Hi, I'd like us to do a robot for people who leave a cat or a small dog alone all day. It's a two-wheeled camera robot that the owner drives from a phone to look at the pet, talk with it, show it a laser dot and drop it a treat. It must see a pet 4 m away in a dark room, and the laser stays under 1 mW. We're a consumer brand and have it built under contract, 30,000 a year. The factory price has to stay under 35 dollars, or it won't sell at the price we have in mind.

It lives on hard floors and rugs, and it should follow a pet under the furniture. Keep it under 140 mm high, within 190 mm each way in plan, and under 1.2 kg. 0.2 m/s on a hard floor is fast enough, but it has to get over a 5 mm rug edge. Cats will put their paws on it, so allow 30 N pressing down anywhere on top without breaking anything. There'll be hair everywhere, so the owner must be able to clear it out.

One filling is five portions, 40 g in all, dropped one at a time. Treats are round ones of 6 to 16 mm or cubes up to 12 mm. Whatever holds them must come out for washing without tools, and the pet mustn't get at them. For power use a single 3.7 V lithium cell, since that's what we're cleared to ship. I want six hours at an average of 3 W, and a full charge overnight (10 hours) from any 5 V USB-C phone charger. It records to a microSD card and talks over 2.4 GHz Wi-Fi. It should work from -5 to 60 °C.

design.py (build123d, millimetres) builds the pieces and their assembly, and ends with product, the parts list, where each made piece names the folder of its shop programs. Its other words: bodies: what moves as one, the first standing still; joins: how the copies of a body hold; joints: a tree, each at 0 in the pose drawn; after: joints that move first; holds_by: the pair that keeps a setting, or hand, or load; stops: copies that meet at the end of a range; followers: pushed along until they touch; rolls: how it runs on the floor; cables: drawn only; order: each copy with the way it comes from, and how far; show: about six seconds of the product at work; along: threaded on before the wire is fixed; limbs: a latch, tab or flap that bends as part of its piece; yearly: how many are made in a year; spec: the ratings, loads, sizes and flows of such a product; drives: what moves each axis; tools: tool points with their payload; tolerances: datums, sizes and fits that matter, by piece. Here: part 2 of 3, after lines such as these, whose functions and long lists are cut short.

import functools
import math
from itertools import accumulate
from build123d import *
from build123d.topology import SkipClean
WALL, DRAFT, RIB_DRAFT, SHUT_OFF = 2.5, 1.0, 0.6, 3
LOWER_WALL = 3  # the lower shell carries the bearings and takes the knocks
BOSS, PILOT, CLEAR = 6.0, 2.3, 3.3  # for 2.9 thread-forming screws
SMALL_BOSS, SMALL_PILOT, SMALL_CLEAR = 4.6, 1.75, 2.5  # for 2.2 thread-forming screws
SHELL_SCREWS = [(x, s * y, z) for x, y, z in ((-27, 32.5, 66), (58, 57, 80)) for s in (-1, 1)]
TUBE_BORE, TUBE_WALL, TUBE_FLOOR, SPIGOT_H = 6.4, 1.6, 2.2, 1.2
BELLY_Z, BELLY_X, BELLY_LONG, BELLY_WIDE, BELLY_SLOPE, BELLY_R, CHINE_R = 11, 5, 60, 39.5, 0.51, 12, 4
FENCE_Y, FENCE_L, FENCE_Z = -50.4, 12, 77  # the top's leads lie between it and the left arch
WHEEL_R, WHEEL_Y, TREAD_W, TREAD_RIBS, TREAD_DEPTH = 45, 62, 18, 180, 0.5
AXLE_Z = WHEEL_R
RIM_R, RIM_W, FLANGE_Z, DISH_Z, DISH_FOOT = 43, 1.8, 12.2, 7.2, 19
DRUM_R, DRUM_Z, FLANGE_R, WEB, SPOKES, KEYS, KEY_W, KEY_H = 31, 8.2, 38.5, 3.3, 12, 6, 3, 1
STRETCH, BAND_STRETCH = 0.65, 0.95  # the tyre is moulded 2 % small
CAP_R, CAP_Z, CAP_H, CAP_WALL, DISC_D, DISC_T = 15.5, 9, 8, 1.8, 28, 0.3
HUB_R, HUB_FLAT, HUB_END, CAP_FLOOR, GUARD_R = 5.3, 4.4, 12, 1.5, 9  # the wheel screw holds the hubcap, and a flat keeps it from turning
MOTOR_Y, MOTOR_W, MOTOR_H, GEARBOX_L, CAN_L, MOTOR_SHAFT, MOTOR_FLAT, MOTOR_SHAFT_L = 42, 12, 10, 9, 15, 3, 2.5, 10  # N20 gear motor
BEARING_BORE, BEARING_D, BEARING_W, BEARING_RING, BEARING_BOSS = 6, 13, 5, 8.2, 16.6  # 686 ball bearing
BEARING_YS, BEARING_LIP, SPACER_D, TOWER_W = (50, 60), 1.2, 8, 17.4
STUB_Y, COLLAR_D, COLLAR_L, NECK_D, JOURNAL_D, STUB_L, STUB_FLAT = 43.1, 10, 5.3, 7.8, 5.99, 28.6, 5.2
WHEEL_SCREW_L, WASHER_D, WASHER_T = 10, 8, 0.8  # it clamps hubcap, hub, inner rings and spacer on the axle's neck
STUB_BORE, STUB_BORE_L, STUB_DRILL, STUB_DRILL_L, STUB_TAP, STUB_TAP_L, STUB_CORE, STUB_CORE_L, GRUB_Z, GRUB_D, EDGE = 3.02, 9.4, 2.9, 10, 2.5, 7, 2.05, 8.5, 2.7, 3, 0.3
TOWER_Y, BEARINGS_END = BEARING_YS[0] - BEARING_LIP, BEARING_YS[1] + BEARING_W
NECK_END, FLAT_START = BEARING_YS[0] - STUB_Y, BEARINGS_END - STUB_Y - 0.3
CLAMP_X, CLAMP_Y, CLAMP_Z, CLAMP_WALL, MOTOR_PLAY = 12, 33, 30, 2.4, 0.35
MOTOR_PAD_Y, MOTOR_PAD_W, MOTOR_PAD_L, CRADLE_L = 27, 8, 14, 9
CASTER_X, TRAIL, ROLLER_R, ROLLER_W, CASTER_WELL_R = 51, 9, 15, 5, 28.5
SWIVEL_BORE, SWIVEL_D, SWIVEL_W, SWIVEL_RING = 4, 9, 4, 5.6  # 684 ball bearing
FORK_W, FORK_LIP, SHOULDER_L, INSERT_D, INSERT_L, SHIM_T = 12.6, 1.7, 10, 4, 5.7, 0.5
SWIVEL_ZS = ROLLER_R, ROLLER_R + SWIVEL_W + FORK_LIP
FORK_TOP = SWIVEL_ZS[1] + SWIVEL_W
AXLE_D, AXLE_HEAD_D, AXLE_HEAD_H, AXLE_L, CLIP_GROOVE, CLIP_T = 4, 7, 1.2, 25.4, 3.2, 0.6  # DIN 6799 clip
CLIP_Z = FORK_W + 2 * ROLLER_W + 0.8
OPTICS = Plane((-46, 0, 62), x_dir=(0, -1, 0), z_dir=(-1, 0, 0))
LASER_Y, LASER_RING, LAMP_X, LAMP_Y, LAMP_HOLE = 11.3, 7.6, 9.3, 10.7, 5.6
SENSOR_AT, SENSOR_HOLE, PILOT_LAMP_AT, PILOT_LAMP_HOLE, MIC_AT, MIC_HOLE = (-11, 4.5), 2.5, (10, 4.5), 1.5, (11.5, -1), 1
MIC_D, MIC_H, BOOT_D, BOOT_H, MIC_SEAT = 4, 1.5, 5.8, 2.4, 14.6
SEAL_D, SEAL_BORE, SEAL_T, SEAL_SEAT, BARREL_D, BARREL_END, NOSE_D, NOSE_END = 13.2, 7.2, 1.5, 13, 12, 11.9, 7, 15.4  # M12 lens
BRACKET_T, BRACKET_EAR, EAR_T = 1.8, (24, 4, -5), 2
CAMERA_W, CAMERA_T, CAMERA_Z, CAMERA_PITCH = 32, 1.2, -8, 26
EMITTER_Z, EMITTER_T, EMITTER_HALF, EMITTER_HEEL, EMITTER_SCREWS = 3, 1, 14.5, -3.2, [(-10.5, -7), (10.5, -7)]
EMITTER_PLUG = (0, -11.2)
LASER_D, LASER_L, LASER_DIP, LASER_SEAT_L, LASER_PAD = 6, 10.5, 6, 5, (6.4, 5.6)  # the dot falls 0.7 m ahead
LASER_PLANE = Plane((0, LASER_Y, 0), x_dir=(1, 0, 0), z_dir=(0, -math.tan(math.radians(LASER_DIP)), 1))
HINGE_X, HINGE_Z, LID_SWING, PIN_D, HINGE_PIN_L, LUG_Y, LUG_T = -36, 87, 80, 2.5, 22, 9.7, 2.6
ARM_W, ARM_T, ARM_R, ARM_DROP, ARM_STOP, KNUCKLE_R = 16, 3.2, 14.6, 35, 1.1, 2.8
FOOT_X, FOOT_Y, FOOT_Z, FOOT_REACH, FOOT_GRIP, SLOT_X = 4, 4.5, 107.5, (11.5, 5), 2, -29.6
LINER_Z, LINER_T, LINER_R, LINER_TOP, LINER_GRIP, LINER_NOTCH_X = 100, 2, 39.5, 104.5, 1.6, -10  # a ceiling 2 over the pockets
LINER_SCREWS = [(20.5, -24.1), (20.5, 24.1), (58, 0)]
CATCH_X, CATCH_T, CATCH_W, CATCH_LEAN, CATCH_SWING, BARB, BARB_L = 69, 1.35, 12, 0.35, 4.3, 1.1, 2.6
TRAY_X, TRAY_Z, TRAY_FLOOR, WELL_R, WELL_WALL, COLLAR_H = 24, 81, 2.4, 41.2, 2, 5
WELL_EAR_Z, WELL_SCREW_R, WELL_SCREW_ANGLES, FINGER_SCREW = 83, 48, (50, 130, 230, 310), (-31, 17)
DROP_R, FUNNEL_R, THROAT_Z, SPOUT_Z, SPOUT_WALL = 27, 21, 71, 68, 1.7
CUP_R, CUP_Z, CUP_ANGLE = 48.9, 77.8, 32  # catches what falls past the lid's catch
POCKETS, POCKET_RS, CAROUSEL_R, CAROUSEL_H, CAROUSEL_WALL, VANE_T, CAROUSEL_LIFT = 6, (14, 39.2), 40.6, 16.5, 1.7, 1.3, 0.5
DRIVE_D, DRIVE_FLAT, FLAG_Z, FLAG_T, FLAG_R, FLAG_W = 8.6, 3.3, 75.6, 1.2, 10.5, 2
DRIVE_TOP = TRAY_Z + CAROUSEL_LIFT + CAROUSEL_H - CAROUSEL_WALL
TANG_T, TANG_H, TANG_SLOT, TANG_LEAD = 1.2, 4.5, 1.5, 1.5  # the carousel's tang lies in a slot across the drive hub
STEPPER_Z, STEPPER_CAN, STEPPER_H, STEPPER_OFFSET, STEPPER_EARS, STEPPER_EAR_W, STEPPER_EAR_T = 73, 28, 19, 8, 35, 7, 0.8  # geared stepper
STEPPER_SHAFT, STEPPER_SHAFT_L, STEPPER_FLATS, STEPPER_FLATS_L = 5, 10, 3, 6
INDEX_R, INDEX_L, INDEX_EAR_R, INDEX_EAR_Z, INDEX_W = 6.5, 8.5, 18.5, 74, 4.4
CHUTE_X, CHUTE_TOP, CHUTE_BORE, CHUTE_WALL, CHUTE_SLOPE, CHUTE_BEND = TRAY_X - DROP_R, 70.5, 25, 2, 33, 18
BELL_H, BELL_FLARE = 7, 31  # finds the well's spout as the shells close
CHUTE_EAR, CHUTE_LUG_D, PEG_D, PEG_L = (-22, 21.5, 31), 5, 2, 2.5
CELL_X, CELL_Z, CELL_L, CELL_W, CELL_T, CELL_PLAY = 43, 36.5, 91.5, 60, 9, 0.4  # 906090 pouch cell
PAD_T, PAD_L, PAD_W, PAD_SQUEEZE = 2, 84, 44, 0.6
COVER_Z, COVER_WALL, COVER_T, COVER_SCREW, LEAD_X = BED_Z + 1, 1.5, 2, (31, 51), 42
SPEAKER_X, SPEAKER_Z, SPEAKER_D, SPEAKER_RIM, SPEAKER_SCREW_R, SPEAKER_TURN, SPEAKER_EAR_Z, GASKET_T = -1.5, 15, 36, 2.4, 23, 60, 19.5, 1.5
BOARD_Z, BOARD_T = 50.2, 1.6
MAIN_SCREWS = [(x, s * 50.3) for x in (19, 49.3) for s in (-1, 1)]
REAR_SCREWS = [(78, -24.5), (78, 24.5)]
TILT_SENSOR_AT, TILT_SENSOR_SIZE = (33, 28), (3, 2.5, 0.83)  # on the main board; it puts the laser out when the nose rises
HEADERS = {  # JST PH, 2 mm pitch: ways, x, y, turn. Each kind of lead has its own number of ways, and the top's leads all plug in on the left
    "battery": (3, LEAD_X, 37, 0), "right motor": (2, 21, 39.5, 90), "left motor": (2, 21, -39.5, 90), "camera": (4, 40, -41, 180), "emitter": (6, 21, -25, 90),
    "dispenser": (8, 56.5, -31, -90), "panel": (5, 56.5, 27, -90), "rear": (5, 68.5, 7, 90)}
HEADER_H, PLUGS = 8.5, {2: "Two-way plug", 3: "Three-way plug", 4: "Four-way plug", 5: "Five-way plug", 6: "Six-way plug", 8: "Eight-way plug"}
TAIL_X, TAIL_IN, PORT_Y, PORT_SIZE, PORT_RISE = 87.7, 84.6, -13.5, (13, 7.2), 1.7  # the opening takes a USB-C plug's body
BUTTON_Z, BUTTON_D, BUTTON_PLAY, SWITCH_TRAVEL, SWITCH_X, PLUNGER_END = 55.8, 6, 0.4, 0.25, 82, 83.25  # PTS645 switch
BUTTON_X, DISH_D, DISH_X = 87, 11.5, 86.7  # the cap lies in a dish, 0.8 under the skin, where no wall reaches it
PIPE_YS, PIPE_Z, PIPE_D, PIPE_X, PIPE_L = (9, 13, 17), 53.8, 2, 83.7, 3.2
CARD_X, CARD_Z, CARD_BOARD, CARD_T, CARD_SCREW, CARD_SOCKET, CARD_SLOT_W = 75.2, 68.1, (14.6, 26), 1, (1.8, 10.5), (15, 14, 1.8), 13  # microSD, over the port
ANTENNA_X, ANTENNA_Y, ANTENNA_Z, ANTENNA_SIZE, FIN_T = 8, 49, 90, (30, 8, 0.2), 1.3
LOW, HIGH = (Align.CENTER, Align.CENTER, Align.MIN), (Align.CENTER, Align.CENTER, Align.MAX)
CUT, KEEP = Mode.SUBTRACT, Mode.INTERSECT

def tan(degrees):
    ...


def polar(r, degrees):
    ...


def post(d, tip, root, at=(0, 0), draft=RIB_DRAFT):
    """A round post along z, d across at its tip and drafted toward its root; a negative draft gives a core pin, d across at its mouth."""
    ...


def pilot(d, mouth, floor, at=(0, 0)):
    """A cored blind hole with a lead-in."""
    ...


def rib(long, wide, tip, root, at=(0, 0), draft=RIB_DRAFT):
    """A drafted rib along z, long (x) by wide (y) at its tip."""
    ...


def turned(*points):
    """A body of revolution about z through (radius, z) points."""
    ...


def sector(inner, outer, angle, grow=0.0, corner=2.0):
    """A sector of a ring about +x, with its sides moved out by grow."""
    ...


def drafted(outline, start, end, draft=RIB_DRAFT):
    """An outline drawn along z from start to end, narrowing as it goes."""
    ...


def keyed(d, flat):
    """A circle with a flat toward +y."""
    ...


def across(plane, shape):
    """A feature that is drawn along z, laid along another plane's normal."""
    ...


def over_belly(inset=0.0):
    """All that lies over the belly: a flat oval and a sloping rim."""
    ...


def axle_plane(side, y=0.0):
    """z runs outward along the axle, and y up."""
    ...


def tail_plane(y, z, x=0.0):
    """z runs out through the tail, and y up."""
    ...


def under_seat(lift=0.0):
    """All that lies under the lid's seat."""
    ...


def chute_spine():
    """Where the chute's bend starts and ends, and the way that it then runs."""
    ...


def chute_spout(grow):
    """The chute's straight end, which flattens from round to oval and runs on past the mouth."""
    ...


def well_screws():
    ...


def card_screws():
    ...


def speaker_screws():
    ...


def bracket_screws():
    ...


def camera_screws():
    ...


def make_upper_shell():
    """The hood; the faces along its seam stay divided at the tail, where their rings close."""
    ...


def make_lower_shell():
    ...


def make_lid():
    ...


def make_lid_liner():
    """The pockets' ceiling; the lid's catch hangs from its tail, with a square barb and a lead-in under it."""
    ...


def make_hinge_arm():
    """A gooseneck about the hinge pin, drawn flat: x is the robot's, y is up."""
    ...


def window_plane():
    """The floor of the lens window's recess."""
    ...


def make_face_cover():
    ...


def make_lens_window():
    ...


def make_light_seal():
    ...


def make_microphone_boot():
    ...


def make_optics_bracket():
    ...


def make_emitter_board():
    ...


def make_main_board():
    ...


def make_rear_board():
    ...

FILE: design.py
# ================================================================ Wheels and their drive
def make_wheel_disc():
    web, nose = DISH_Z - WEB, BEARINGS_END - WHEEL_Y
    lip = RIM_R - RIM_W
    with BuildPart() as room:  # the hollow behind the dish, less its ribs
        with BuildSketch(Plane.XZ) as hollow:
            with BuildLine():
                Polyline((DRUM_R - WEB, 6.4), (DRUM_R - WEB + 0.25, -3), (0, -3), (0, nose), (BEARING_RING / 2, nose), (BEARING_RING / 2 + 0.5, web), (DISH_FOOT + 0.3, web))
                ThreePointArc((DISH_FOOT + 0.3, web), (23.5, 4.9), (DRUM_R - WEB, 6.4))
            make_face()
            fillet(hollow.vertices().sort_by(Axis.Y)[-1], 1)
        revolve(axis=Axis.Z)
        with PolarLocations((GUARD_R + 0.6 + DRUM_R - 1) / 2, SPOKES, start_angle=15):
            add(rib(DRUM_R - GUARD_R - 1.6, 2, 1.2, 12), mode=CUT)
    with BuildPart() as wheel:
        with BuildSketch(Plane.XZ):
            with BuildLine():
                Polyline((CAP_R, CAP_Z - 0.1), (CAP_R - CAP_WALL, CAP_Z - 0.1), (CAP_R - CAP_WALL - 0.1, DISH_Z), (0, DISH_Z), (0, 1), (DRUM_R - WEB - 1, 1), (DRUM_R - WEB, 0.5), (DRUM_R - 0.6, 0.5),
                         (DRUM_R - 0.25, 1.1), (DRUM_R, DRUM_Z), (FLANGE_R, FLANGE_Z), (RIM_R, FLANGE_Z),
                         (RIM_R - 0.1, TREAD_W - 0.4), (RIM_R - 0.5, TREAD_W), (lip + 0.4, TREAD_W), (lip, TREAD_W - 0.4), (lip - 0.1, TREAD_W - 1.3), (lip - 1, TREAD_W - 1.4))
                ThreePointArc((lip - 1, TREAD_W - 1.4), (29, 10.3), (DISH_FOOT, DISH_Z))
                ThreePointArc((DISH_FOOT, DISH_Z), (CAP_R + 1.4, DISH_Z + 0.4), (CAP_R, CAP_Z - 0.1))
            make_face()
        revolve(axis=Axis.Z)
        add(room.part, mode=CUT)
        add(turned((GUARD_R, -2), (GUARD_R + 1.1, -2), (GUARD_R + 1.25, web + 0.5), (GUARD_R - 0.15, web + 0.5)))  # hair guard
        with PolarLocations(DRUM_R - 0.5, KEYS):
            add(rib(2 * KEY_H + 0.7, KEY_W - 0.3, 2, DRUM_Z + 1))
        add(drafted(keyed(2 * HUB_R, HUB_FLAT), DISH_Z - 1, HUB_END))
        add(drafted(keyed(BEARING_BORE + 0.2, STUB_FLAT - BEARING_BORE / 2 + 0.1), nose, STUB_Y + STUB_L + 0.3 - WHEEL_Y), mode=CUT)  # the stub axle's seat
        Cylinder(STUB_TAP / 2 + 0.2, 30, mode=CUT)
    return wheel.part


def make_tyre():
    with BuildPart() as tyre:
        add(turned((DRUM_R - 0.2, 0), (WHEEL_R - 0.7, 0), (WHEEL_R, 0.7), (WHEEL_R, TREAD_W - 1), (WHEEL_R - 0.7, TREAD_W - 0.3), (RIM_R - BAND_STRETCH, TREAD_W - 0.3), (RIM_R - BAND_STRETCH, FLANGE_Z),
                   (FLANGE_R, FLANGE_Z), (DRUM_R, DRUM_Z), (DRUM_R - STRETCH, DRUM_Z - STRETCH / 2), (DRUM_R - STRETCH - 0.25, 0.7)))
        with BuildSketch():
            with PolarLocations(WHEEL_R, TREAD_RIBS, start_angle=1):  # grooves between the ribs
                Polygon((-TREAD_DEPTH, 0), (0.2, -0.55), (0.2, 0.55), align=None)
        extrude(amount=TREAD_W, mode=CUT)
        with PolarLocations(DRUM_R - 0.5, KEYS):
            with Locations((0, 0, 1.8)):
                Box(2 * KEY_H + 1.2, KEY_W + 0.1, TREAD_W, align=LOW, mode=CUT)
    return tyre.part


def make_hubcap():
    roof, floor, seat = CAP_H - 2, CAP_H - DISC_T - 0.1, HUB_END - CAP_Z
    with BuildPart() as cap:
        add(turned((CAP_R, 0), (CAP_R - 0.15, CAP_H - 0.7), (CAP_R - 0.85, CAP_H), (DISC_D / 2 + 0.15, CAP_H), (DISC_D / 2 + 0.1, floor), (0, floor),
                   (0, roof), (CAP_R - CAP_WALL - 0.1, roof), (CAP_R - CAP_WALL, 0)))
        add(post(2 * HUB_R + 2.8, 0.5, roof + 0.5))
        add(drafted(keyed(2 * HUB_R + 0.2, HUB_FLAT + 0.1), 0.4, seat), mode=CUT)  # keyed on the wheel's hub
        add(post(WASHER_D + 0.8, seat + CAP_FLOOR, CAP_H, draft=DRAFT), mode=CUT)  # the disc hides the screw
        Cylinder(STUB_TAP / 2 + 0.2, 2 * CAP_H, mode=CUT)
    return cap.part


def make_hubcap_disc():
    with BuildPart() as disc:
        Cylinder(DISC_D / 2, DISC_T, align=LOW)
    return disc.part


def make_stub_axle():
    collar, neck, journal = COLLAR_D / 2, NECK_D / 2, JOURNAL_D / 2
    core = STUB_L - STUB_CORE_L
    with BuildPart() as axle:
        add(turned((STUB_BORE / 2 + EDGE, 0), (collar - EDGE, 0), (collar, EDGE), (collar, COLLAR_L), (neck, COLLAR_L), (neck, NECK_END), (journal, NECK_END), (journal, STUB_L - EDGE), (journal - EDGE, STUB_L),
                   (STUB_TAP / 2, STUB_L), (STUB_TAP / 2, STUB_L - STUB_TAP_L), (STUB_CORE / 2, STUB_L - STUB_TAP_L), (STUB_CORE / 2, core), (0, core - STUB_CORE / 2 / tan(59)),
                   (0, STUB_DRILL_L + STUB_DRILL / 2 / tan(59)), (STUB_DRILL / 2, STUB_DRILL_L), (STUB_DRILL / 2, STUB_BORE_L), (STUB_BORE / 2, STUB_BORE_L), (STUB_BORE / 2, EDGE)))
        with Locations((0, STUB_FLAT - BEARING_BORE / 2, FLAT_START)):  # the flat that drives the wheel
            Box(BEARING_BORE, 2, STUB_L, align=(Align.CENTER, Align.MIN, Align.MIN), mode=CUT)
        with BuildSketch(Plane.XZ):  # M3 for the set screw
            with Locations((0, GRUB_Z)):
                Circle(GRUB_D / 2)
        extrude(amount=-COLLAR_D, mode=CUT)
    return axle.part


def make_motor_clamp():
    """A hood over gear motor and collar, standing on its two feet; its sides take the motor's torque, and y runs outward from the screws."""
    wide, high = MOTOR_W + 2 * MOTOR_PLAY, AXLE_Z + MOTOR_H / 2 + PAD_T - PAD_SQUEEZE - CLAMP_Z
    start, end = MOTOR_Y - GEARBOX_L - CAN_L - MOTOR_PLAY - CLAMP_Y, TOWER_Y - 0.8 - CLAMP_Y
    with BuildPart() as clamp:
        add(rib(wide + 2 * CLAMP_WALL, end - start + 1.5, high + CLAMP_WALL, 0, (0, (start + end - 1.5) / 2)))
        with BuildSketch():
            SlotCenterToCenter(2 * CLAMP_X, 8)
        extrude(amount=2.2)
        add(rib(wide, 40, high, -1, (0, start + 20)), mode=CUT)
        add(rib(wide, 10, high - 3.2, -1, (0, start)), mode=CUT)  # leaves a lip behind the motor
        with Locations((-CLAMP_X, 0), (CLAMP_X, 0)):
            Cylinder(CLEAR / 2, 10, mode=CUT)
    return clamp.part


def foam_pad(wide, long, corner):
    with BuildPart() as pad:
        with BuildSketch():
            RectangleRounded(wide, long, corner)
        extrude(amount=PAD_T)
    return pad.part


def make_motor_pad():
    return foam_pad(MOTOR_PAD_W, MOTOR_PAD_L, 1.5)


# ================================================================ Caster
def make_caster_fork():
    """A barrel for the two bearings, and the wheels' axle tube behind it."""
    r, lip, (low, high) = SWIVEL_D / 2 - 0.02, SWIVEL_D / 2 - 0.75, SWIVEL_ZS
    with BuildPart() as web:
        add(rib(TRAIL - r + 2, 2, FORK_TOP, low + 1, ((TRAIL + r + 2) / 2, 0), DRAFT))
        split(bisect_by=Plane((FORK_W / 2, 0, FORK_TOP - 1), z_dir=(-1, 0, -1)))
    with BuildPart() as fork:
        with BuildSketch(Plane.XZ):
            with Locations((TRAIL, low)):
                Circle(AXLE_D)
            with Locations((0, low)):
                Rectangle(TRAIL, 2.5, align=(Align.MIN, Align.MIN))
        extrude(amount=FORK_W / 2, both=True)
        add(rib(40, FORK_W, low, low + 6, draft=-DRAFT).fuse(rib(40, FORK_W, low, low - 6, draft=-DRAFT)), mode=KEEP)
        add([post(FORK_W - 0.1, low, FORK_TOP, draft=-RIB_DRAFT), web.part])
        add(turned((0, low), (r + EDGE, low), (r, low + EDGE), (r, low + SWIVEL_W), (lip, low + SWIVEL_W), (lip, high), (r, high), (r, FORK_TOP - EDGE), (r + EDGE, FORK_TOP), (0, FORK_TOP)), mode=CUT)
        with Locations((TRAIL, 0, low)):
            Cylinder(AXLE_D / 2 - 0.03, FORK_W + 2, rotation=(90, 0, 0), mode=CUT)
    return fork.part


def make_caster_roller():
    half, bore = ROLLER_W / 2, AXLE_D / 2 + 0.12
    side = [(bore, half), (4, half), (4.2, 1.2), (ROLLER_R - 2.8, 1.2), (ROLLER_R - 2.6, half - 0.2), (ROLLER_R - 1, half - 0.2), (ROLLER_R - 0.1, half - 1.2)]
    with BuildPart() as roller:
        add(turned(*side, (ROLLER_R, 0), *[(r, -z) for r, z in side[::-1]]))
    return roller.part


def make_caster_pin():
    r = AXLE_D / 2
    with BuildPart() as pin:
        add(turned((0, -AXLE_HEAD_H), (AXLE_HEAD_D / 2, -AXLE_HEAD_H), (AXLE_HEAD_D / 2, 0), (r, 0), (r, CLIP_Z - 0.05), (CLIP_GROOVE / 2, CLIP_Z - 0.05), (CLIP_GROOVE / 2, CLIP_Z + CLIP_T),
                   (r, CLIP_Z + CLIP_T), (r, AXLE_L - EDGE), (r - EDGE, AXLE_L), (0, AXLE_L)))
    return pin.part


# ================================================================ Dispenser
def funnel(wall=0.0):
    """The drop hole, as large as a whole pocket, and the cone that leads it to the spout; about the carousel's axis."""
    (inner, outer), throat, top = POCKET_RS, CHUTE_BORE / 2 + min(wall, SPOUT_WALL), TRAY_Z + 0.1 - wall / 2
    mouth = sector(inner - 0.5 - wall, outer + 1.3 + wall, 360 / POCKETS, 1 + wall, 2 + wall).rotate(Axis.Z, 180)
    cone = turned((0, SPOUT_Z), (throat - 0.05, SPOUT_Z), (throat, THROAT_Z - wall / 2), (FUNNEL_R + wall, top), (0, top))
    return drafted(mouth, top, SPOUT_Z - 2).intersect(cone.moved(Location((-DROP_R, 0)))).solid()


def make_tray_well():
    """About the carousel's axis, at the robot's heights. Its floor is closed but for the drop hole, and the collar keeps spills from the drive."""
    under, outer, collar, rim = TRAY_Z - TRAY_FLOOR, WELL_R + WELL_WALL + 0.2, DRIVE_D / 2 + 0.3, TRAY_Z + COLLAR_H
    pin, ears = HINGE_X - TRAY_X, [(x - TRAY_X, y) for x, y in well_screws()]
    tip, root = pin - 2, -WELL_R - 1  # of the fingers
    seats = [(STEPPER_OFFSET, side * STEPPER_EARS / 2) for side in (-1, 1)]
    with BuildPart() as well:
        add(turned((collar + 0.1, under), (outer, under), (outer, TRAY_Z), (outer - 0.3, 108), (WELL_R + 0.3, 108), (WELL_R, TRAY_Z), (collar + 1.6, TRAY_Z), (collar + 1.5, rim), (collar, rim)))
        add(under_seat(-0.3).moved(Location((-TRAY_X, 0))), mode=KEEP)
        with BuildSketch(Plane.XY.offset(TRAY_Z)):  # ears, and two fingers that shut the hinge pin in
            with Locations([Location((*polar(WELL_SCREW_R - 3, angle), 0), angle) for angle in WELL_SCREW_ANGLES]):
                SlotCenterToCenter(6, 8)
            for side in (-1, 1):
                with Locations((tip, side * (LUG_Y + 1.3))):
                    Rectangle(25, 5.2, align=(Align.MIN, Align.CENTER))
                with Locations((ears[-1][0] + 10, side * FINGER_SCREW[1])):
                    SlotCenterToCenter(20, 8)
            Circle(WELL_R + 0.8, mode=CUT)
            with Locations(ears):
                Circle(CLEAR / 2, mode=CUT)
        extrude(amount=WELL_EAR_Z - TRAY_Z)
        for side in (-1, 1):
            add([rib(root - tip - 0.4, wide, z, TRAY_Z + 1, ((tip + root) / 2 + 0.1, side * LUG_Y)) for wide, z in ((2, HINGE_Z - PIN_D / 2), (1.5, under))])
            add(rib(2.8, 1.2, HINGE_Z + 0.7, TRAY_Z + 1, (pin, side * (HINGE_PIN_L / 2 + 0.85))))  # the pin's end stop
        add(drafted(sector(outer - 1.5, CUP_R + 1.4, CUP_ANGLE, 1.5, 2.5), TRAY_Z, CUP_Z - 1.5))
        add(drafted(sector(outer, CUP_R, CUP_ANGLE, 0, 1), TRAY_Z, CUP_Z), mode=CUT)
        add(funnel(WELL_WALL))
        add([post(STEPPER_EAR_W + 2.4, STEPPER_Z - STEPPER_EAR_T, under + 1, at) for at in seats])
        with BuildSketch(Plane((STEPPER_OFFSET, 0, STEPPER_Z))):  # the stepper's ears nest in these posts, which centres its shaft in the collar
            SlotCenterToCenter(STEPPER_EARS, STEPPER_EAR_W + 0.15, rotation=90)
            Circle(STEPPER_CAN / 2 + 1.5)
        extrude(amount=-1, mode=CUT)
        add(post(SMALL_BOSS, INDEX_EAR_Z, under + 1, (0, -INDEX_EAR_R)))
        add([rib(1.2, 3, under - 3, under + 1, (side * (INDEX_W / 2 + 0.75), -FLAG_R - 2.2)) for side in (-1, 1)])  # clock the index switch
        add(funnel(), mode=CUT)
        add([pilot(PILOT, STEPPER_Z, STEPPER_Z + 6.3, at) for at in seats], mode=CUT)
        add(pilot(SMALL_PILOT, INDEX_EAR_Z, INDEX_EAR_Z + 5.5, (0, -INDEX_EAR_R)), mode=CUT)
        add([rib(8, ARM_W + 0.8, 96, 110, (-WELL_R, 0)), rib(8, CATCH_W + 3.2, LINER_Z - 1.5, 110, (WELL_R, 0))], mode=CUT)  # notches for the hinge arm and the liner's tail
    return well.part


def make_drive_hub():
    """Pressed on the stepper's flats. Its flags pass the index switch under the well's floor, one for each pocket, and the wide one marks the roofed pocket."""
    end = STEPPER_Z + STEPPER_SHAFT_L
    with BuildPart() as hub:
        add(post(DRIVE_D, FLAG_Z, DRIVE_TOP, draft=-RIB_DRAFT))
        with BuildSketch(Plane.XY.offset(FLAG_Z)):
            with PolarLocations(FLAG_R / 2, POCKETS):
                Rectangle(FLAG_R, FLAG_W)
            Rectangle(FLAG_R - 0.2, 2 * FLAG_W, align=(Align.MIN, Align.CENTER))
        extrude(amount=FLAG_T)
        add(rib(DRIVE_D, 4, TRAY_Z + COLLAR_H, DRIVE_TOP + 1, (0, DRIVE_FLAT + 2)), mode=CUT)  # the flat lets the carousel on one way only
        add(rib(2 * DRIVE_D, TANG_SLOT, DRIVE_TOP - TANG_H - 0.5, DRIVE_TOP + 1), mode=CUT)  # the slot that drives it, with a lead-in
        add(rib(2 * DRIVE_D, TANG_SLOT, DRIVE_TOP - TANG_LEAD, DRIVE_TOP + 1, draft=35), mode=CUT)
        add(post(4, end + 2, DRIVE_TOP), mode=CUT)
        with BuildSketch(Plane.XY.offset(end)):
            Circle(STEPPER_SHAFT / 2 - 0.02)
            Rectangle(STEPPER_FLATS - 0.04, STEPPER_SHAFT + 1, mode=KEEP)
        extrude(amount=-STEPPER_FLATS_L, mode=CUT)
        add(post(STEPPER_SHAFT + 0.1, end - STEPPER_FLATS_L + 0.3, FLAG_Z, draft=10), mode=CUT)
    return hub.part


def pocket(grow=0.0, high=CAROUSEL_H):
    inner, outer = POCKET_RS
    return drafted(sector(inner - grow, outer + grow, 360 / POCKETS, grow - VANE_T / 2, 3), 0, high)


def make_carousel():
    roof, sleeve = CAROUSEL_H - CAROUSEL_WALL, COLLAR_H + 0.5
    with BuildPart() as carousel:
        add(post(2 * CAROUSEL_R, 0, CAROUSEL_H, draft=-RIB_DRAFT))
        with PolarLocations(0, POCKETS):
            add(pocket(high=roof), mode=CUT)
        with PolarLocations(0, POCKETS - 1, start_angle=180 + 360 / POCKETS, angular_range=360 - 360 / POCKETS):  # all but the one over the hole are open
            add(pocket(), mode=CUT)
        add(post(2 * (POCKET_RS[0] - CAROUSEL_WALL + 0.2), 0, roof, draft=-RIB_DRAFT), mode=CUT)  # the hub is a bell over the well's collar
        add(post(DRIVE_D + 3.2, sleeve, roof + 0.5))
        add(drafted(keyed(DRIVE_D + 0.1, DRIVE_FLAT + 0.15), sleeve, roof), mode=CUT)  # it lifts off the drive hub
        add(rib(DRIVE_D + 1.5, TANG_T, roof - TANG_H, roof + 0.5))  # the tang
    return carousel.part


def chute_tube(grow, past=0.0):
    start, end, way = chute_spine()
    r = CHUTE_BORE / 2 + grow
    with BuildPart() as tube:
        with BuildSketch(Plane(start, x_dir=(0, 1, 0), z_dir=(0, 0, -1))):
            Circle(r)
        revolve(axis=Axis(start - Vector(CHUTE_BEND, 0, 0), (0, 1, 0)), revolution_arc=90 - CHUTE_SLOPE)
        with Locations((CHUTE_X, 0)):
            neck, top = CHUTE_TOP - BELL_H - grow * tan(BELL_FLARE / 2), CHUTE_TOP + past
            add(turned((0, start.Z), (r, start.Z), (r, neck), (r + (top - neck) * tan(BELL_FLARE), top), (0, top)))
        add(chute_spout(grow))
    return tube.solid()


def chute_lugs():
    """Where the halves are pegged together: over the slope, and behind the bend."""
    start, end, way = chute_spine()
    off = CHUTE_BORE / 2 + CHUTE_WALL + 1.6
    upper = end + way * 8 + Vector(way.Z, 0, -way.X) * (off - 0.3)
    return [(upper.X, upper.Z), (CHUTE_X + off - 0.3, start.Z - 4)]


def chute_top(side):
    return Plane((0, 0, CHUTE_TOP - 0.02), z_dir=(0, -side * tan(SHUT_OFF), -1))


def chute_half(side):
    ear_x, ear_y, ear_z = CHUTE_EAR
    seam = Plane((0, 0, 0), x_dir=(1, 0, 0), z_dir=(0, side, 0))
    with BuildPart() as half:
        add(chute_tube(CHUTE_WALL))
        add([across(seam, post(CHUTE_LUG_D, 4, -1, (x, -side * z))) for x, z in chute_lugs()])
        add(across(seam, rib(8, EAR_T, ear_y + 4, 3, (ear_x, -side * (ear_z + EAR_T / 2 + 0.04)))))
        add(chute_tube(0, 1), mode=CUT)
        split(bisect_by=seam)
        split(bisect_by=chute_top(side))
        add(over_belly(LOWER_WALL + 0.3), mode=KEEP)  # the mouth follows the floor, and is clear of it
        split(bisect_by=Plane((0, 0, BELLY_Z + LOWER_WALL + 0.35), z_dir=(0, -side * tan(1.5 * DRAFT), 1)))
        with BuildSketch(Plane.XY.offset(ear_z - 1)):
            with Locations((ear_x, side * (ear_y + 3))):
                SlotCenterToCenter(6, CLEAR, rotation=90)
        extrude(amount=EAR_T + 2, mode=CUT)
        with BuildSketch(Plane.XZ):
            with Locations(chute_lugs()):
                Circle(PEG_D / 2 + 0.1 * (side > 0))
        extrude(amount=PEG_L + 0.4 * (side > 0), dir=(0, 1, 0), mode=CUT if side > 0 else Mode.ADD)
    return half.part


def make_left_chute_half():
    return chute_half(-1)


def make_right_chute_half():
    return chute_half(1)


# ================================================================ Battery, speaker and rear panel
def make_battery_pad():
    return foam_pad(PAD_W, PAD_L, 3)


def make_battery_cover():
    """An upturned tray that places the pouch, presses it on its bed through the pads, and parts it from the boards."""
    wide, long, roof = CELL_W + 2 * CELL_PLAY, CELL_L + 2 * CELL_PLAY, CELL_Z + CELL_T + PAD_T - PAD_SQUEEZE - COVER_Z
    x, y = COVER_SCREW[0] - CELL_X, COVER_SCREW[1]
    with BuildPart() as cover:
        add(rib(wide + 2 * COVER_WALL - 0.2, long + 2 * COVER_WALL - 0.2, roof + COVER_T, 0))
        fillet(cover.edges().group_by(Axis.Z)[1], COVER_WALL + 0.4)
        with BuildSketch():
            with Locations((x, 0)):
                RectangleRounded(10, 2 * y + 6, 2)
            with Locations((x, -y), (x, y)):
                Circle(SMALL_CLEAR / 2, mode=CUT)
        extrude(amount=EAR_T)
        add(rib(wide, long, roof, -1), mode=CUT)
        add(rib(8, 10, -1, roof + COVER_T + 1, (LEAD_X - CELL_X, CELL_L / 2 + 3.8), SHUT_OFF), mode=CUT)  # lets the leads out
    return cover.part


def make_speaker_gasket():
    with BuildPart() as gasket:
        with BuildSketch():
            Circle(SPEAKER_D / 2)
            Circle(SPEAKER_D / 2 - SPEAKER_RIM, mode=CUT)
        extrude(amount=GASKET_T)
    return gasket.part


def make_speaker_clamp():
    r, high = SPEAKER_D / 2, SPEAKER_EAR_Z - SPEAKER_Z - 1.2
    with BuildPart() as clamp:
        add(turned((r - 1.9, 0), (r - 0.1, 0), (r, high + EAR_T), (r - 2, high + EAR_T)))
        with BuildSketch(Plane.XY.offset(high)):
            SlotCenterToCenter(2 * SPEAKER_SCREW_R, 6, rotation=90)
            Circle(r - 1, mode=CUT)
            with Locations((0, -SPEAKER_SCREW_R), (0, SPEAKER_SCREW_R)):
                Circle(SMALL_CLEAR / 2, mode=CUT)
        extrude(amount=EAR_T)
    return clamp.part


def make_button_cap():
    r, back, end = BUTTON_D / 2, PLUNGER_END + BUTTON_PLAY - TAIL_IN, BUTTON_X - TAIL_IN
    with BuildPart() as cap:
        add(turned((1.2, back), (r + 0.8, back), (r + 0.8, 0), (r, 0), (r - 0.06, end - 0.5), (r - 0.6, end), (0, end), (0, end - 1.7), (1.1, end - 1.7)))
    return cap.part


def make_light_pipe():
    with BuildPart() as pipe:
        with Locations((PIPE_YS[1], 0)):
            Box(PIPE_YS[-1] - PIPE_YS[0] + 3.4, 3.2, 1.4, align=HIGH)
        with Locations([(y, 0) for y in PIPE_YS]):
            Cylinder(PIPE_D / 2, PIPE_L, align=LOW)
        chamfer(pipe.edges().group_by(Axis.Z)[-1], EDGE)
    return pipe.part


# ================================================================ Bought parts
def make_pan_screw(d, length, head, high, tip):
    """A pan-head screw with a cross recess; tip: the length of its point."""
    with BuildPart() as screw:
        add(turned((0, -length), (d * (0.1 if tip > 1 else 0.38), -length), (d / 2, tip - length), (d / 2, 0), (head / 2, 0), (head / 2, high / 2), (head / 3, high), (0, high)))
        with BuildSketch(Plane.XY.offset(high)):
            Rectangle(head / 2, head / 9)
            Rectangle(head / 9, head / 2)
        extrude(amount=-0.6 * high, mode=CUT)
    return screw.part


def make_wheel_screw():
    with BuildPart() as screw:
        add(make_pan_screw(STUB_TAP, WHEEL_SCREW_L, 5, 2.1, 0.3))
        Cylinder(WASHER_D / 2, WASHER_T, align=HIGH)
    return screw.part


def make_set_screw():
    with BuildPart() as screw:
        add(turned((0, -4), (1.15, -4), (GRUB_D / 2, -3.65), (GRUB_D / 2, 0), (0, 0)))
        with BuildSketch():
            RegularPolygon(0.75, 6, major_radius=False)
        extrude(amount=-1.5, mode=CUT)
    return screw.part


def make_dowel(length):
    with BuildPart() as pin:
        Cylinder(PIN_D / 2, length, align=LOW)
        chamfer(pin.edges().filter_by(GeomType.CIRCLE), 0.25)
    return pin.part


def make_e_clip():
    with BuildPart() as clip:
        with BuildSketch():
            Circle(3.5)
            Circle(CLIP_GROOVE / 2, mode=CUT)
            Polygon((0, -1.3), (4, -1.45), (4, 1.45), (0, 1.3), align=None, mode=CUT)
        extrude(amount=CLIP_T)
    return clip.part


def make_bush(bore, d, length):
    """Spacers, washers and inner rings."""
    with BuildPart() as bush:
        Cylinder(d / 2, length, align=LOW)
        Cylinder(bore / 2, length, align=LOW, mode=CUT)
    return bush.part


def make_insert():
    with BuildPart() as insert:
        Cylinder(INSERT_D / 2, INSERT_L, align=HIGH)
        Cylinder(1.5, INSERT_L, align=HIGH, mode=CUT)
    return insert.part


def make_shoulder_screw():
    r = SWIVEL_BORE / 2
    with BuildPart() as screw:
        add(turned((0, -7), (1.2, -7), (1.5, -6.7), (1.5, -1.5), (1.1, -1.5), (1.1, 0), (r - 0.1, 0), (r, 0.1), (r, SHOULDER_L), (3.5, SHOULDER_L), (3.5, SHOULDER_L + 2.7), (3.2, SHOULDER_L + 3), (0, SHOULDER_L + 3)))
        with BuildSketch(Plane.XY.offset(SHOULDER_L + 3)):
            RegularPolygon(1, 6, major_radius=False)
        extrude(amount=-1.5, mode=CUT)
    return screw.part


def make_outer_ring(inner_ring, d, width):
    inner, race = inner_ring / 2 + 0.05, d / 2 - d / 12
    with BuildPart() as ring:
        add(turned((inner, 0.3), (race, 0.3), (race, 0), (d / 2, 0), (d / 2, width), (race, width), (race, width - 0.3), (inner, width - 0.3)))
    return ring.part


def make_gear_motor():
    end = -GEARBOX_L - CAN_L
    with BuildPart() as motor:
        Box(MOTOR_W, MOTOR_H, 1.5, align=HIGH)  # the gearbox's plates, posts and middle gear
        with Locations((0, 0, 1 - GEARBOX_L)):
            Box(MOTOR_W, MOTOR_H, 1, align=HIGH)
        with Locations((MOTOR_W / 2 - 1.1, 1.1 - MOTOR_H / 2, -0.5), (1.1 - MOTOR_W / 2, MOTOR_H / 2 - 1.1, -0.5)):
            Cylinder(1, GEARBOX_L - 1, align=HIGH)
        with Locations((-1.8, -1.8, 0.8 - GEARBOX_L)):
            Cylinder(2.9, 3.2, align=LOW)
        Cylinder(2, 0.8, align=LOW)
        Cylinder(MOTOR_SHAFT / 2 + 0.03, 4, mode=CUT)
        with BuildSketch(Plane.XY.offset(-GEARBOX_L)):
            Circle(MOTOR_W / 2)
            Rectangle(MOTOR_W + 1, MOTOR_H, mode=KEEP)
        extrude(amount=-CAN_L)
        with Locations((0, 0, end)):
            Cylinder(2.5, 1, align=HIGH)
        with Locations((-4, 0, end), (4, 0, end)):
            Box(0.4, 1.8, 3, align=HIGH)  # terminals
    return motor.part


def make_gear_motor_shaft():
    with BuildPart() as shaft:
        with Locations((0, 0, -4.5)):
            Cylinder(MOTOR_SHAFT / 2, MOTOR_SHAFT_L + 4.5, align=LOW)
        with Locations((0, MOTOR_FLAT - MOTOR_SHAFT / 2, 1)):
            Box(MOTOR_SHAFT, MOTOR_SHAFT, MOTOR_SHAFT_L, align=(Align.CENTER, Align.MIN, Align.MIN), mode=CUT)
        with BuildSketch(Plane.XY.offset(-4.5)):  # the last gear
            Circle(3.3)
            with PolarLocations(3.5, 22):
                Rectangle(0.9, 0.5)
        extrude(amount=2.8)
    return shaft.part


def make_stepper():
    with BuildPart() as motor:
        with Locations((STEPPER_OFFSET, 0)):
            Cylinder(STEPPER_CAN / 2, STEPPER_H, align=HIGH)
        fillet(motor.edges().group_by(Axis.Z)[0], 0.8)
        with BuildSketch():
            with Locations((STEPPER_OFFSET, 0)):
                SlotCenterToCenter(STEPPER_EARS, STEPPER_EAR_W, rotation=90)
            with Locations((STEPPER_OFFSET, -STEPPER_EARS / 2), (STEPPER_OFFSET, STEPPER_EARS / 2)):
                Circle(2.1, mode=CUT)
        extrude(amount=-STEPPER_EAR_T)
        with Locations((STEPPER_OFFSET + 12, 0, -1.5)):  # the cover over its leads
            Box(10, 14.6, STEPPER_H - 2.5, align=HIGH)
        Cylinder(4.5, 1.5, align=LOW)
        Cylinder(STEPPER_SHAFT / 2 + 0.05, 12, mode=CUT)
    return motor.part


def make_stepper_shaft():
    with BuildPart() as shaft:
        with Locations((0, 0, -5.5)):
            Cylinder(STEPPER_SHAFT / 2, STEPPER_SHAFT_L + 5.5, align=LOW)
        with Locations([(side * (STEPPER_FLATS / 2 + 1), 0, STEPPER_SHAFT_L) for side in (-1, 1)]):
            Box(2, STEPPER_SHAFT, STEPPER_FLATS_L, align=HIGH, mode=CUT)
    return shaft.part


def make_index_switch():
    """On its side, with its slot toward -x; about the carousel's axis, at the robot's heights."""
    back, low, top, floor = INDEX_R + INDEX_L, STEPPER_Z + 0.4, TRAY_Z - TRAY_FLOOR, FLAG_R + 1
    with BuildPart() as switch:
        with BuildSketch(Plane.XZ):
            Polygon((INDEX_R, low), (back - 2, low), (back - 2, INDEX_EAR_Z - 2), (INDEX_EAR_R + 2.5, INDEX_EAR_Z - 2), (INDEX_EAR_R + 2.5, INDEX_EAR_Z), (back, INDEX_EAR_Z), (back, top), (INDEX_R, top),
                    (INDEX_R, FLAG_Z + FLAG_T + 0.6), (floor, FLAG_Z + FLAG_T + 0.6), (floor, FLAG_Z - 0.6), (INDEX_R, FLAG_Z - 0.6), align=None)
        extrude(amount=INDEX_W / 2, both=True)
        with Locations((INDEX_EAR_R, 0, INDEX_EAR_Z)):
            Cylinder(SMALL_CLEAR / 2, 10, mode=CUT)
    return switch.part


def make_camera_board():
    with BuildPart() as board:
        with BuildSketch():
            RectangleRounded(CAMERA_W, CAMERA_W, 2)
            with Locations(camera_screws()):
                Circle(SMALL_CLEAR / 2, mode=CUT)
        extrude(amount=-CAMERA_T)
        for at, size in (((0, 3), (9, 9, 1.2)), ((-12, 4), (4, 9, 1.6)), ((12, 6.5), (4.5, 7.5, 3.4)), ((12, -1), (4.5, 4.5, 3.4)), ((12, -7), (4.5, 4.5, 3.4)), ((-12, -6), (3, 3, 2))):
            with Locations((*at, -CAMERA_T)):  # processor, the card board's socket, three plugs and the antenna's
                Box(*size, align=HIGH)
    return board.part


def make_card_board():
    """The camera module's push-push microSD socket, under a small board on a flat cable."""
    long, wide, high = CARD_SOCKET
    with BuildPart() as board:
        with BuildSketch():
            RectangleRounded(*CARD_BOARD, 2)
            with Locations([(CARD_SCREW[0], side * CARD_SCREW[1]) for side in (-1, 1)]):
                Circle(SMALL_CLEAR / 2, mode=CUT)
        extrude(amount=CARD_T)
        with Locations((0.5, 0)):
            Box(long, wide, high, align=HIGH)
        with Locations((2.5, 0, -0.3)):
            Box(long - 2, 11.3, 1.1, align=HIGH, mode=CUT)
    return board.part


def make_camera_lens():
    with BuildPart() as lens:
        Box(16, 16, 5.5, align=LOW)  # holder with the infrared filter's switch
        barrel, nose = BARREL_END - CAMERA_Z, NOSE_END - CAMERA_Z
        add(turned((0, 5), (BARREL_D / 2, 5), (BARREL_D / 2, barrel), (NOSE_D / 2, barrel), (NOSE_D / 2, nose), (2.9, nose), (2.9, nose - 1), (0, nose - 1)))
    return lens.part

def make_camera_glass():
    with BuildPart() as glass:
        add(turned((0, 0), (2.9, 0), (2.9, 0.6), (1.6, 1.1), (0, 1.3)))
    return glass.part


def make_laser():
    with BuildPart() as laser:
        add(turned((0, 0), (LASER_D / 2, 0), (LASER_D / 2, LASER_L - 0.4), (LASER_D / 2 - 0.4, LASER_L), (1.6, LASER_L), (1.6, LASER_L - 1), (0, LASER_L - 0.6)))
    return laser.part


def make_lamp():
    with BuildPart() as lamp:
        add(turned((0, 0), (2.8, 0), (2.8, 1), (2.5, 1), (2.5, 7), (0, 7)))
        fillet(lamp.edges().group_by(Axis.Z)[-1], 2.3)
    return lamp.part


def make_microphone():
    with BuildPart() as capsule:
        Cylinder(MIC_D / 2, MIC_H, align=LOW)
        with Locations((-0.9, 0), (0.9, 0)):
            Cylinder(0.5, 0.2, align=HIGH)  # solder pads
    return capsule.part


def make_speaker():
    r = SPEAKER_D / 2
    with BuildPart() as speaker:
        add(turned((r, 0), (r, 1.2), (r - 2.7, 1.2), (r - 3.1, 3.5), (8, 3.5), (8, 5.5), (0, 5.5), (0, 1), (5.8, 2.2), (r - SPEAKER_RIM, 0.5), (r - SPEAKER_RIM, 0)))
        with Locations((-11.3, 0, 3.5)):
            Box(5, 6, 0.8, align=LOW)  # terminals
    return speaker.part


def make_battery():
    with BuildPart() as cell:
        with Locations((0, -2.25, CELL_T / 2)):
            Box(CELL_W, CELL_L - 4.5, CELL_T)
        fillet(cell.edges().filter_by(Axis.Y), 2.7)
        with Locations((0, CELL_L / 2 - 2.25, CELL_T / 2)):  # protection board
            Box(CELL_W - 1.5, 4.5, 3.6)
    return cell.part


def make_header(ways):
    """A JST PH header and its keyed plug, drawn as one"""
    with BuildPart() as header:
        Box(2 * ways + 4, 5, HEADER_H - 2, align=LOW)
        Box(2 * ways + 1.8, 4.5, HEADER_H, align=LOW)
        with Locations((0, 2.5, 2)):
            Box(2 * ways - 1, 1, HEADER_H - 2, align=LOW)
    return header.part


def make_emitter_plug():
    """A side-entry JST SH header and its plug, drawn as one"""
    with BuildPart() as header:
        Box(8, 4.3, 2.9, align=LOW)
        with Locations((0, -2.6, 0.2)):
            Box(7, 2, 2.5, align=LOW)
    return header.part


def make_tilt_sensor():
    with BuildPart() as sensor:
        Box(*TILT_SENSOR_SIZE, align=LOW)
    return sensor.part


def make_power_switch():
    """z runs along its plunger from the body's front, and the board lies under it."""
    with BuildPart() as switch:
        with Locations((0, BOARD_Z + BOARD_T - BUTTON_Z)):
            Box(7.4, 7.2, 3.6, align=(Align.CENTER, Align.MIN, Align.MAX))
        Cylinder(1.8, 2 * (1 + SWITCH_TRAVEL), mode=CUT)
    return switch.part


def make_power_plunger():
    with BuildPart() as plunger:
        with Locations((0, 0, -1)):
            Cylinder(1.75, PLUNGER_END - SWITCH_X + 1, align=LOW)
    return plunger.part


def make_antenna():
    with BuildPart() as antenna:
        Box(*ANTENNA_SIZE, align=LOW)
    return antenna.part


# ================================================================ Places
SIDES = (-1, 1)


def upright(x, y, z):
    return Location((x, y, z))


def inverted(x, y, z):
    return Location((x, y, z), (180, 0, 0))


def on_axle(side, y):
    return axle_plane(side, y).location


def on_optics(x, y, z, turn=(0, 0, 0)):
    return OPTICS.location * Location((x, y, z), turn)


def headers(ways):
    return [Location((x, y, BOARD_Z + BOARD_T), turn) for count, x, y, turn in HEADERS.values() if count == ways]


ANTENNA_PLANE = Plane((ANTENNA_X, ANTENNA_Y - FIN_T / 2 - (ANTENNA_SIZE[1] / 2 + 1) * tan(RIB_DRAFT), ANTENNA_Z), x_dir=(1, 0, 0), z_dir=(0, -1, -tan(RIB_DRAFT)))
CASTER_AXLE = Location((CASTER_X + TRAIL, FORK_W / 2 + ROLLER_W + 0.4, ROLLER_R), (90, 0, 0))

if __name__ == "__main__":
    long_screw, short_screw = (make_pan_screw(2.9, length, 5.5, 2.4, 2.3) for length in (9.5, 6.5))
    board_screw, wheel_screw, set_screw = make_pan_screw(2.2, 6.5, 4.2, 1.8, 1.8), make_wheel_screw(), make_set_screw()
    wheel, tyre, hubcap, disc, stub, clamp = make_wheel_disc(), make_tyre(), make_hubcap(), make_hubcap_disc(), make_stub_axle(), make_motor_clamp()
    motor, shaft, motor_pad, pad, lamp, roller = make_gear_motor(), make_gear_motor_shaft(), make_motor_pad(), make_battery_pad(), make_lamp(), make_caster_roller()
    inner_ring, outer_ring = make_bush(BEARING_BORE, BEARING_RING, BEARING_W), make_outer_ring(BEARING_RING, BEARING_D, BEARING_W)
    swivel_inner, swivel_outer = make_bush(SWIVEL_BORE, SWIVEL_RING, SWIVEL_W), make_outer_ring(SWIVEL_RING, SWIVEL_D, SWIVEL_W)
    spacer = make_bush(BEARING_BORE + 0.1, SPACER_D, BEARING_YS[1] - BEARING_YS[0] - BEARING_W)
    header = {ways: make_header(ways) for ways in PLUGS}
    assembly = Compound(children=[
        Location() * make_lower_shell(),  # Lower shell-1
        Location() * make_upper_shell(),  # Upper shell-1
        Location() * make_lid(),  # Lid-1
        Location((HINGE_X, 0, HINGE_Z), (90, 0, 0)) * make_hinge_arm(),  # Hinge arm-1
        Location((HINGE_X, HINGE_PIN_L / 2, HINGE_Z), (90, 0, 0)) * make_dowel(HINGE_PIN_L),  # Hinge pin-1
        *[inverted(FOOT_X, side * FOOT_Y, FOOT_Z - FOOT_GRIP) * board_screw for side in SIDES],  # Lid screw
        Location() * make_lid_liner(),  # Lid liner-1
        *[inverted(x, y, LINER_TOP - LINER_GRIP) * board_screw for x, y in LINER_SCREWS],  # Liner screw
        *[inverted(x, y, z - TUBE_FLOOR) * long_screw for x, y, z in SHELL_SCREWS],  # Shell screw
        *[on_axle(side, WHEEL_Y) * wheel for side in SIDES],  # Wheel disc
        *[on_axle(side, WHEEL_Y) * tyre for side in SIDES],  # Tyre
        *[on_axle(side, WHEEL_Y + CAP_Z) * hubcap for side in SIDES],  # Hubcap
        *[on_axle(side, WHEEL_Y + CAP_Z + CAP_H - DISC_T - 0.1) * disc for side in SIDES],  # Hubcap disc
        *[on_axle(side, WHEEL_Y + HUB_END + CAP_FLOOR + WASHER_T) * wheel_screw for side in SIDES],  # Wheel screw
        *[on_axle(side, STUB_Y) * stub for side in SIDES],  # Stub axle
        *[on_axle(side, STUB_Y + GRUB_Z) * Location((0, MOTOR_FLAT - MOTOR_SHAFT / 2 + 4, 0), (-90, 0, 0)) * set_screw for side in SIDES],  # Set screw, nylon patch
        *[on_axle(side, y) * inner_ring for y in BEARING_YS for side in SIDES],  # Bearing inner ring
        *[on_axle(side, y) * outer_ring for y in BEARING_YS for side in SIDES],  # Bearing outer ring
        *[on_axle(side, BEARING_YS[0] + BEARING_W) * spacer for side in SIDES],  # Bearing spacer
        *[on_axle(side, MOTOR_Y) * motor for side in SIDES],  # Gear motor
        *[on_axle(side, MOTOR_Y) * shaft for side in SIDES],  # Gear motor shaft
        *[upright(0, side * MOTOR_PAD_Y, z) * motor_pad for z in (AXLE_Z - MOTOR_H / 2 - PAD_T, AXLE_Z + MOTOR_H / 2) for side in SIDES],  # Motor pad
        *[Location((0, side * CLAMP_Y, CLAMP_Z), 90 - 90 * side) * clamp for side in SIDES],  # Motor clamp
        *[upright(i * CLAMP_X, side * CLAMP_Y, CLAMP_Z + 2.2) * long_screw for side in SIDES for i in SIDES],  # Clamp screw
        upright(CASTER_X, 0, 0) * make_caster_fork(),  # Caster fork-1
        *[upright(CASTER_X, 0, z) * swivel_inner for z in SWIVEL_ZS],  # Swivel inner ring
        *[upright(CASTER_X, 0, z) * swivel_outer for z in SWIVEL_ZS],  # Swivel outer ring
        upright(CASTER_X, 0, FORK_TOP) * make_bush(3.2, 7, SHIM_T),  # Swivel washer-1
        inverted(CASTER_X, 0, FORK_TOP + SHIM_T) * make_insert(),  # Swivel insert-1
        inverted(CASTER_X, 0, FORK_TOP) * make_shoulder_screw(),  # Swivel screw-1
        CASTER_AXLE * make_caster_pin(),  # Caster pin-1
        CASTER_AXLE * upright(0, 0, CLIP_Z) * make_e_clip(),  # Caster clip-1
        *[Location((CASTER_X + TRAIL, side * (FORK_W + ROLLER_W + 0.4) / 2, ROLLER_R), (90, 0, 0)) * roller for side in SIDES],  # Caster roller
        OPTICS.location * make_face_cover(),  # Face-1
        OPTICS.location * window_plane().location * make_lens_window(),  # Lens window-1
        on_optics(0, 0, BARREL_END) * make_light_seal(),  # Light seal-1
        on_optics(*MIC_AT, MIC_SEAT - BOOT_H) * make_microphone_boot(),  # Microphone boot-1
        on_optics(*MIC_AT, MIC_SEAT - BOOT_H) * make_microphone(),  # Microphone-1
        OPTICS.location * make_optics_bracket(),  # Optics bracket-1
        *[inverted(p.X, p.Y, p.Z - EAR_T - 0.08) * long_screw for p in bracket_screws()],  # Bracket screw
        on_optics(0, 0, CAMERA_Z) * make_camera_board(),  # Camera board-1
        on_optics(0, 0, CAMERA_Z) * make_camera_lens(),  # Camera lens-1
        on_optics(0, 0, NOSE_END - 1) * make_camera_glass(),  # Camera glass-1
        *[on_optics(x, y, CAMERA_Z - CAMERA_T, (180, 0, 0)) * board_screw for x, y in camera_screws()],  # Camera screw
        on_optics(0, 0, EMITTER_Z) * make_emitter_board(),  # Emitter board-1
        *[on_optics(x, y, EMITTER_Z + EMITTER_T) * board_screw for x, y in EMITTER_SCREWS],  # Emitter screw
        *[on_optics(side * LAMP_X, LAMP_Y, EMITTER_Z + EMITTER_T) * lamp for side in SIDES],  # Night lamp
        on_optics(*EMITTER_PLUG, EMITTER_Z + EMITTER_T) * make_emitter_plug(),  # Emitter plug-1
        OPTICS.location * LASER_PLANE.location * make_laser(),  # Laser-1
        upright(CARD_X, PORT_Y, CARD_Z) * make_card_board(),  # Card board-1
        *[inverted(x, y, CARD_Z) * board_screw for x, y in card_screws()],  # Card screw
        upright(TRAY_X, 0, 0) * make_tray_well(),  # Tray well-1
        *[inverted(x, y, TRAY_Z) * long_screw for x, y in well_screws()],  # Well screw
        upright(TRAY_X, 0, TRAY_Z + CAROUSEL_LIFT) * make_carousel(),  # Carousel-1
        upright(TRAY_X, 0, 0) * make_drive_hub(),  # Drive hub-1
        upright(TRAY_X, 0, STEPPER_Z) * make_stepper(),  # Stepper-1
        upright(TRAY_X, 0, STEPPER_Z) * make_stepper_shaft(),  # Stepper shaft-1
        *[inverted(TRAY_X + STEPPER_OFFSET, side * STEPPER_EARS / 2, STEPPER_Z - STEPPER_EAR_T) * short_screw for side in SIDES],  # Stepper screw
        Location((TRAY_X, 0, 0), -90) * make_index_switch(),  # Index switch-1
        inverted(TRAY_X, -INDEX_EAR_R, INDEX_EAR_Z - 2) * board_screw,  # Index screw-1
        Location() * make_left_chute_half(),  # Left chute half-1
        Location() * make_right_chute_half(),  # Right chute half-1
        *[upright(CHUTE_EAR[0], side * CHUTE_EAR[1], CHUTE_EAR[2] + EAR_T + 0.08) * long_screw for side in SIDES],  # Chute screw
        upright(SPEAKER_X, 0, BELLY_Z + LOWER_WALL) * make_speaker_gasket(),  # Speaker gasket-1
        Location((SPEAKER_X, 0, SPEAKER_Z), 90) * make_speaker(),  # Speaker-1
        Location((SPEAKER_X, 0, SPEAKER_Z + 1.2), SPEAKER_TURN - 90) * make_speaker_clamp(),  # Speaker clamp-1
        *[upright(x, y, SPEAKER_EAR_Z + EAR_T) * board_screw for x, y in speaker_screws()],  # Speaker screw
        upright(CELL_X, 0, CELL_Z) * make_battery(),  # Battery-1
        *[upright(CELL_X, 0, z) * pad for z in (CELL_Z - PAD_T, CELL_Z + CELL_T)],  # Battery pad
        upright(CELL_X, 0, COVER_Z) * make_battery_cover(),  # Battery cover-1
        *[upright(COVER_SCREW[0], side * COVER_SCREW[1], COVER_Z + EAR_T) * board_screw for side in SIDES],  # Cover screw
        upright(0, 0, BOARD_Z) * make_main_board(),  # Main board-1
        upright(0, 0, BOARD_Z) * make_rear_board(),  # Rear board-1
        *[upright(x, y, BOARD_Z + BOARD_T) * board_screw for x, y in MAIN_SCREWS + REAR_SCREWS],  # Board screw
        *[place * header[2] for place in headers(2)],  # Two-way plug
        *[place * header[3] for place in headers(3)],  # Three-way plug
        *[place * header[4] for place in headers(4)],  # Four-way plug
        *[place * header[5] for place in headers(5)],  # Five-way plug
        *[place * header[6] for place in headers(6)],  # Six-way plug
        *[place * header[8] for place in headers(8)],  # Eight-way plug
        upright(*TILT_SENSOR_AT, BOARD_Z + BOARD_T) * make_tilt_sensor(),  # Tilt sensor-1
        tail_plane(0, BUTTON_Z, SWITCH_X).location * make_power_switch(),  # Power switch-1
        tail_plane(0, BUTTON_Z, SWITCH_X).location * make_power_plunger(),  # Power switch plunger-1
        tail_plane(0, BUTTON_Z, TAIL_IN).location * make_button_cap(),  # Button cap-1
        tail_plane(0, PIPE_Z, PIPE_X).location * make_light_pipe(),  # Light pipe-1
        ANTENNA_PLANE.location * make_antenna(),  # Antenna-1
    ])


# ================================================================ Product
def copies(name, count):
    return [f"{name}-{k + 1}" for k in range(count)]


def made(name, material, finish):
    return {name: {"folder": name.lower().replace(" ", "_"), "material": material, "finish": finish}}


def bought(name, what, material=None, finish=None, grams=None):
    return {name: {"bought": what, **({"material": material, "finish": finish, "grams": grams} if material else {})}}


def put(names, way=None, travel=40):
    return {"put": names if isinstance(names, list) else [names], **({"from": list(way), "travel": travel} if way else {})}


def cable(d, colour, *stations):
    """A lead in the body through stations (point, direction)."""
    return {"d": d, "finish": f"{colour} plastic", "through": [["body", list(point), list(way)] for point, way in stations]}


def pin_of(name, k=None):
    """The top of a plug on the main or rear board, or of its contact k."""
    ways, x, y, turn = HEADERS[name]
    dx, dy = polar(0 if k is None else 2 * k - ways + 1, turn)
    return x + dx, y + dy, BOARD_Z + BOARD_T + HEADER_H


def row(point, way, step, count):
    """Ends of leads, side by side."""
    return [(tuple(Vector(point) + Vector(step) * (k - (count - 1) / 2)), way) for k in range(count)]


def loom(starts, stations, ends, d=0.8, first=0, of=None):
    """Cores that are bundled between their ends; a branch has the places from first on, in a bundle of so many."""
    count = of or len(starts)
    r = 0.55 * d / math.sin(math.pi / count)
    return [cable(d, COLOURS[k], start, *[(tuple(Plane(at, x_dir=Vector(along).cross(Vector(UP)), z_dir=along).from_local_coords(polar(r, k * 360 / count))), along) for at, along in stations], end)
            for k, (start, end) in enumerate(zip(starts, ends), first)]


def plug(name):
    return [(pin_of(name, k), DOWN) for k in range(HEADERS[name][0])]


def fenced(z):
    """A loom's way between the fence and the left arch."""
    return [((x, FENCE_Y - 2.9, z), AFT) for x in (-FENCE_L / 2, FENCE_L / 2 + 2)]


UP, DOWN, FORE, AFT, LEFT, RIGHT = (0, 0, 1), (0, 0, -1), (-1, 0, 0), (1, 0, 0), (0, -1, 0), (0, 1, 0)
WHITE, BLACK = "#e9eaec plastic", "#161616 plastic"
COLOURS = "red", "black", "yellow", "blue", "white", "green", "orange", "grey"
GEAR_MOTOR = "micro metal gear motor N20, 6 V, 60 rpm"
STEPPER = "stepper motor 28BYJ-48 with 1:64 gear train, 5 V 0.2 A, with leads"
CAMERA = "Wi-Fi camera module 1080p, 5 V 1 W, 32 x 32, M12 lens with infrared filter switch, audio in and out, socket for a card board"
POWER_SWITCH = "right-angle tactile switch PTS645, 6 x 6, stem 3.85, 1.6 N, 12 V 50 mA"
SET_SCREW = "Set screw, nylon patch"
CAMERA_BACK = OPTICS.origin.X - CAMERA_Z + CAMERA_T + 3.4
TERMINAL_Y = MOTOR_Y - GEARBOX_L - CAN_L - 2.7
NAMED_SIDES = (1, "left", -1), (2, "right", 1)
MAIN_PLUGS = [*copies(PLUGS[2], 2), *[f"{name}-1" for ways, name in PLUGS.items() if ways > 2]]
DISPENSER_LOOP = [((2, -29, 72), (-1, -0.2, 0)), ((-15, -42, 72), LEFT), *fenced(72), ((42, -51.5, 73), AFT), ((54, -43, 72), (0.4, 1, -0.1))]

product = {
    "name": "Two-wheeled pet camera robot with treat dispenser",
    "yearly": 30000,
    "pieces": {
        **made("Lower shell", "ABS", WHITE), **made("Upper shell", "ABS", WHITE), **made("Lid", "ABS", WHITE), **made("Lid liner", "ABS", WHITE), **made("Hinge arm", "PA6-GF30", WHITE),
        **made("Face", "PC", "#0b0b0d plastic"), **made("Lens window", "PC", "clear"), **made("Light seal", "foam", "black foam"),
        **made("Microphone boot", "silicone", "black rubber"), **made("Optics bracket", "ABS", BLACK),
        **made("Wheel disc", "ABS", BLACK), **made("Tyre", "rubber NR", "#1d1d1d rubber"), **made("Hubcap", "ABS", BLACK), **made("Hubcap disc", "PET", "#15151c plastic"),
        **made("Stub axle", "free-cutting steel 11SMnPb30", "blackened steel"), **made("Motor clamp", "ABS", BLACK), **made("Motor pad", "foam", "black foam"),
        **made("Caster fork", "acetal (POM)", BLACK), **made("Caster roller", "PA6", "grey plastic"), **made("Caster pin", "cold-heading steel C10C", "zinc steel"),
        **made("Tray well", "ABS", WHITE), **made("Carousel", "PP", "#c9ced4 plastic"), **made("Drive hub", "acetal (POM)", BLACK),
        **made("Left chute half", "ABS", WHITE), **made("Right chute half", "ABS", WHITE),
        **made("Battery cover", "ABS", BLACK), **made("Battery pad", "foam", "black foam"), **made("Speaker gasket", "foam", "black foam"),
        **made("Speaker clamp", "ABS", BLACK), **made("Button cap", "ABS", WHITE), **made("Light pipe", "PC", "clear"),
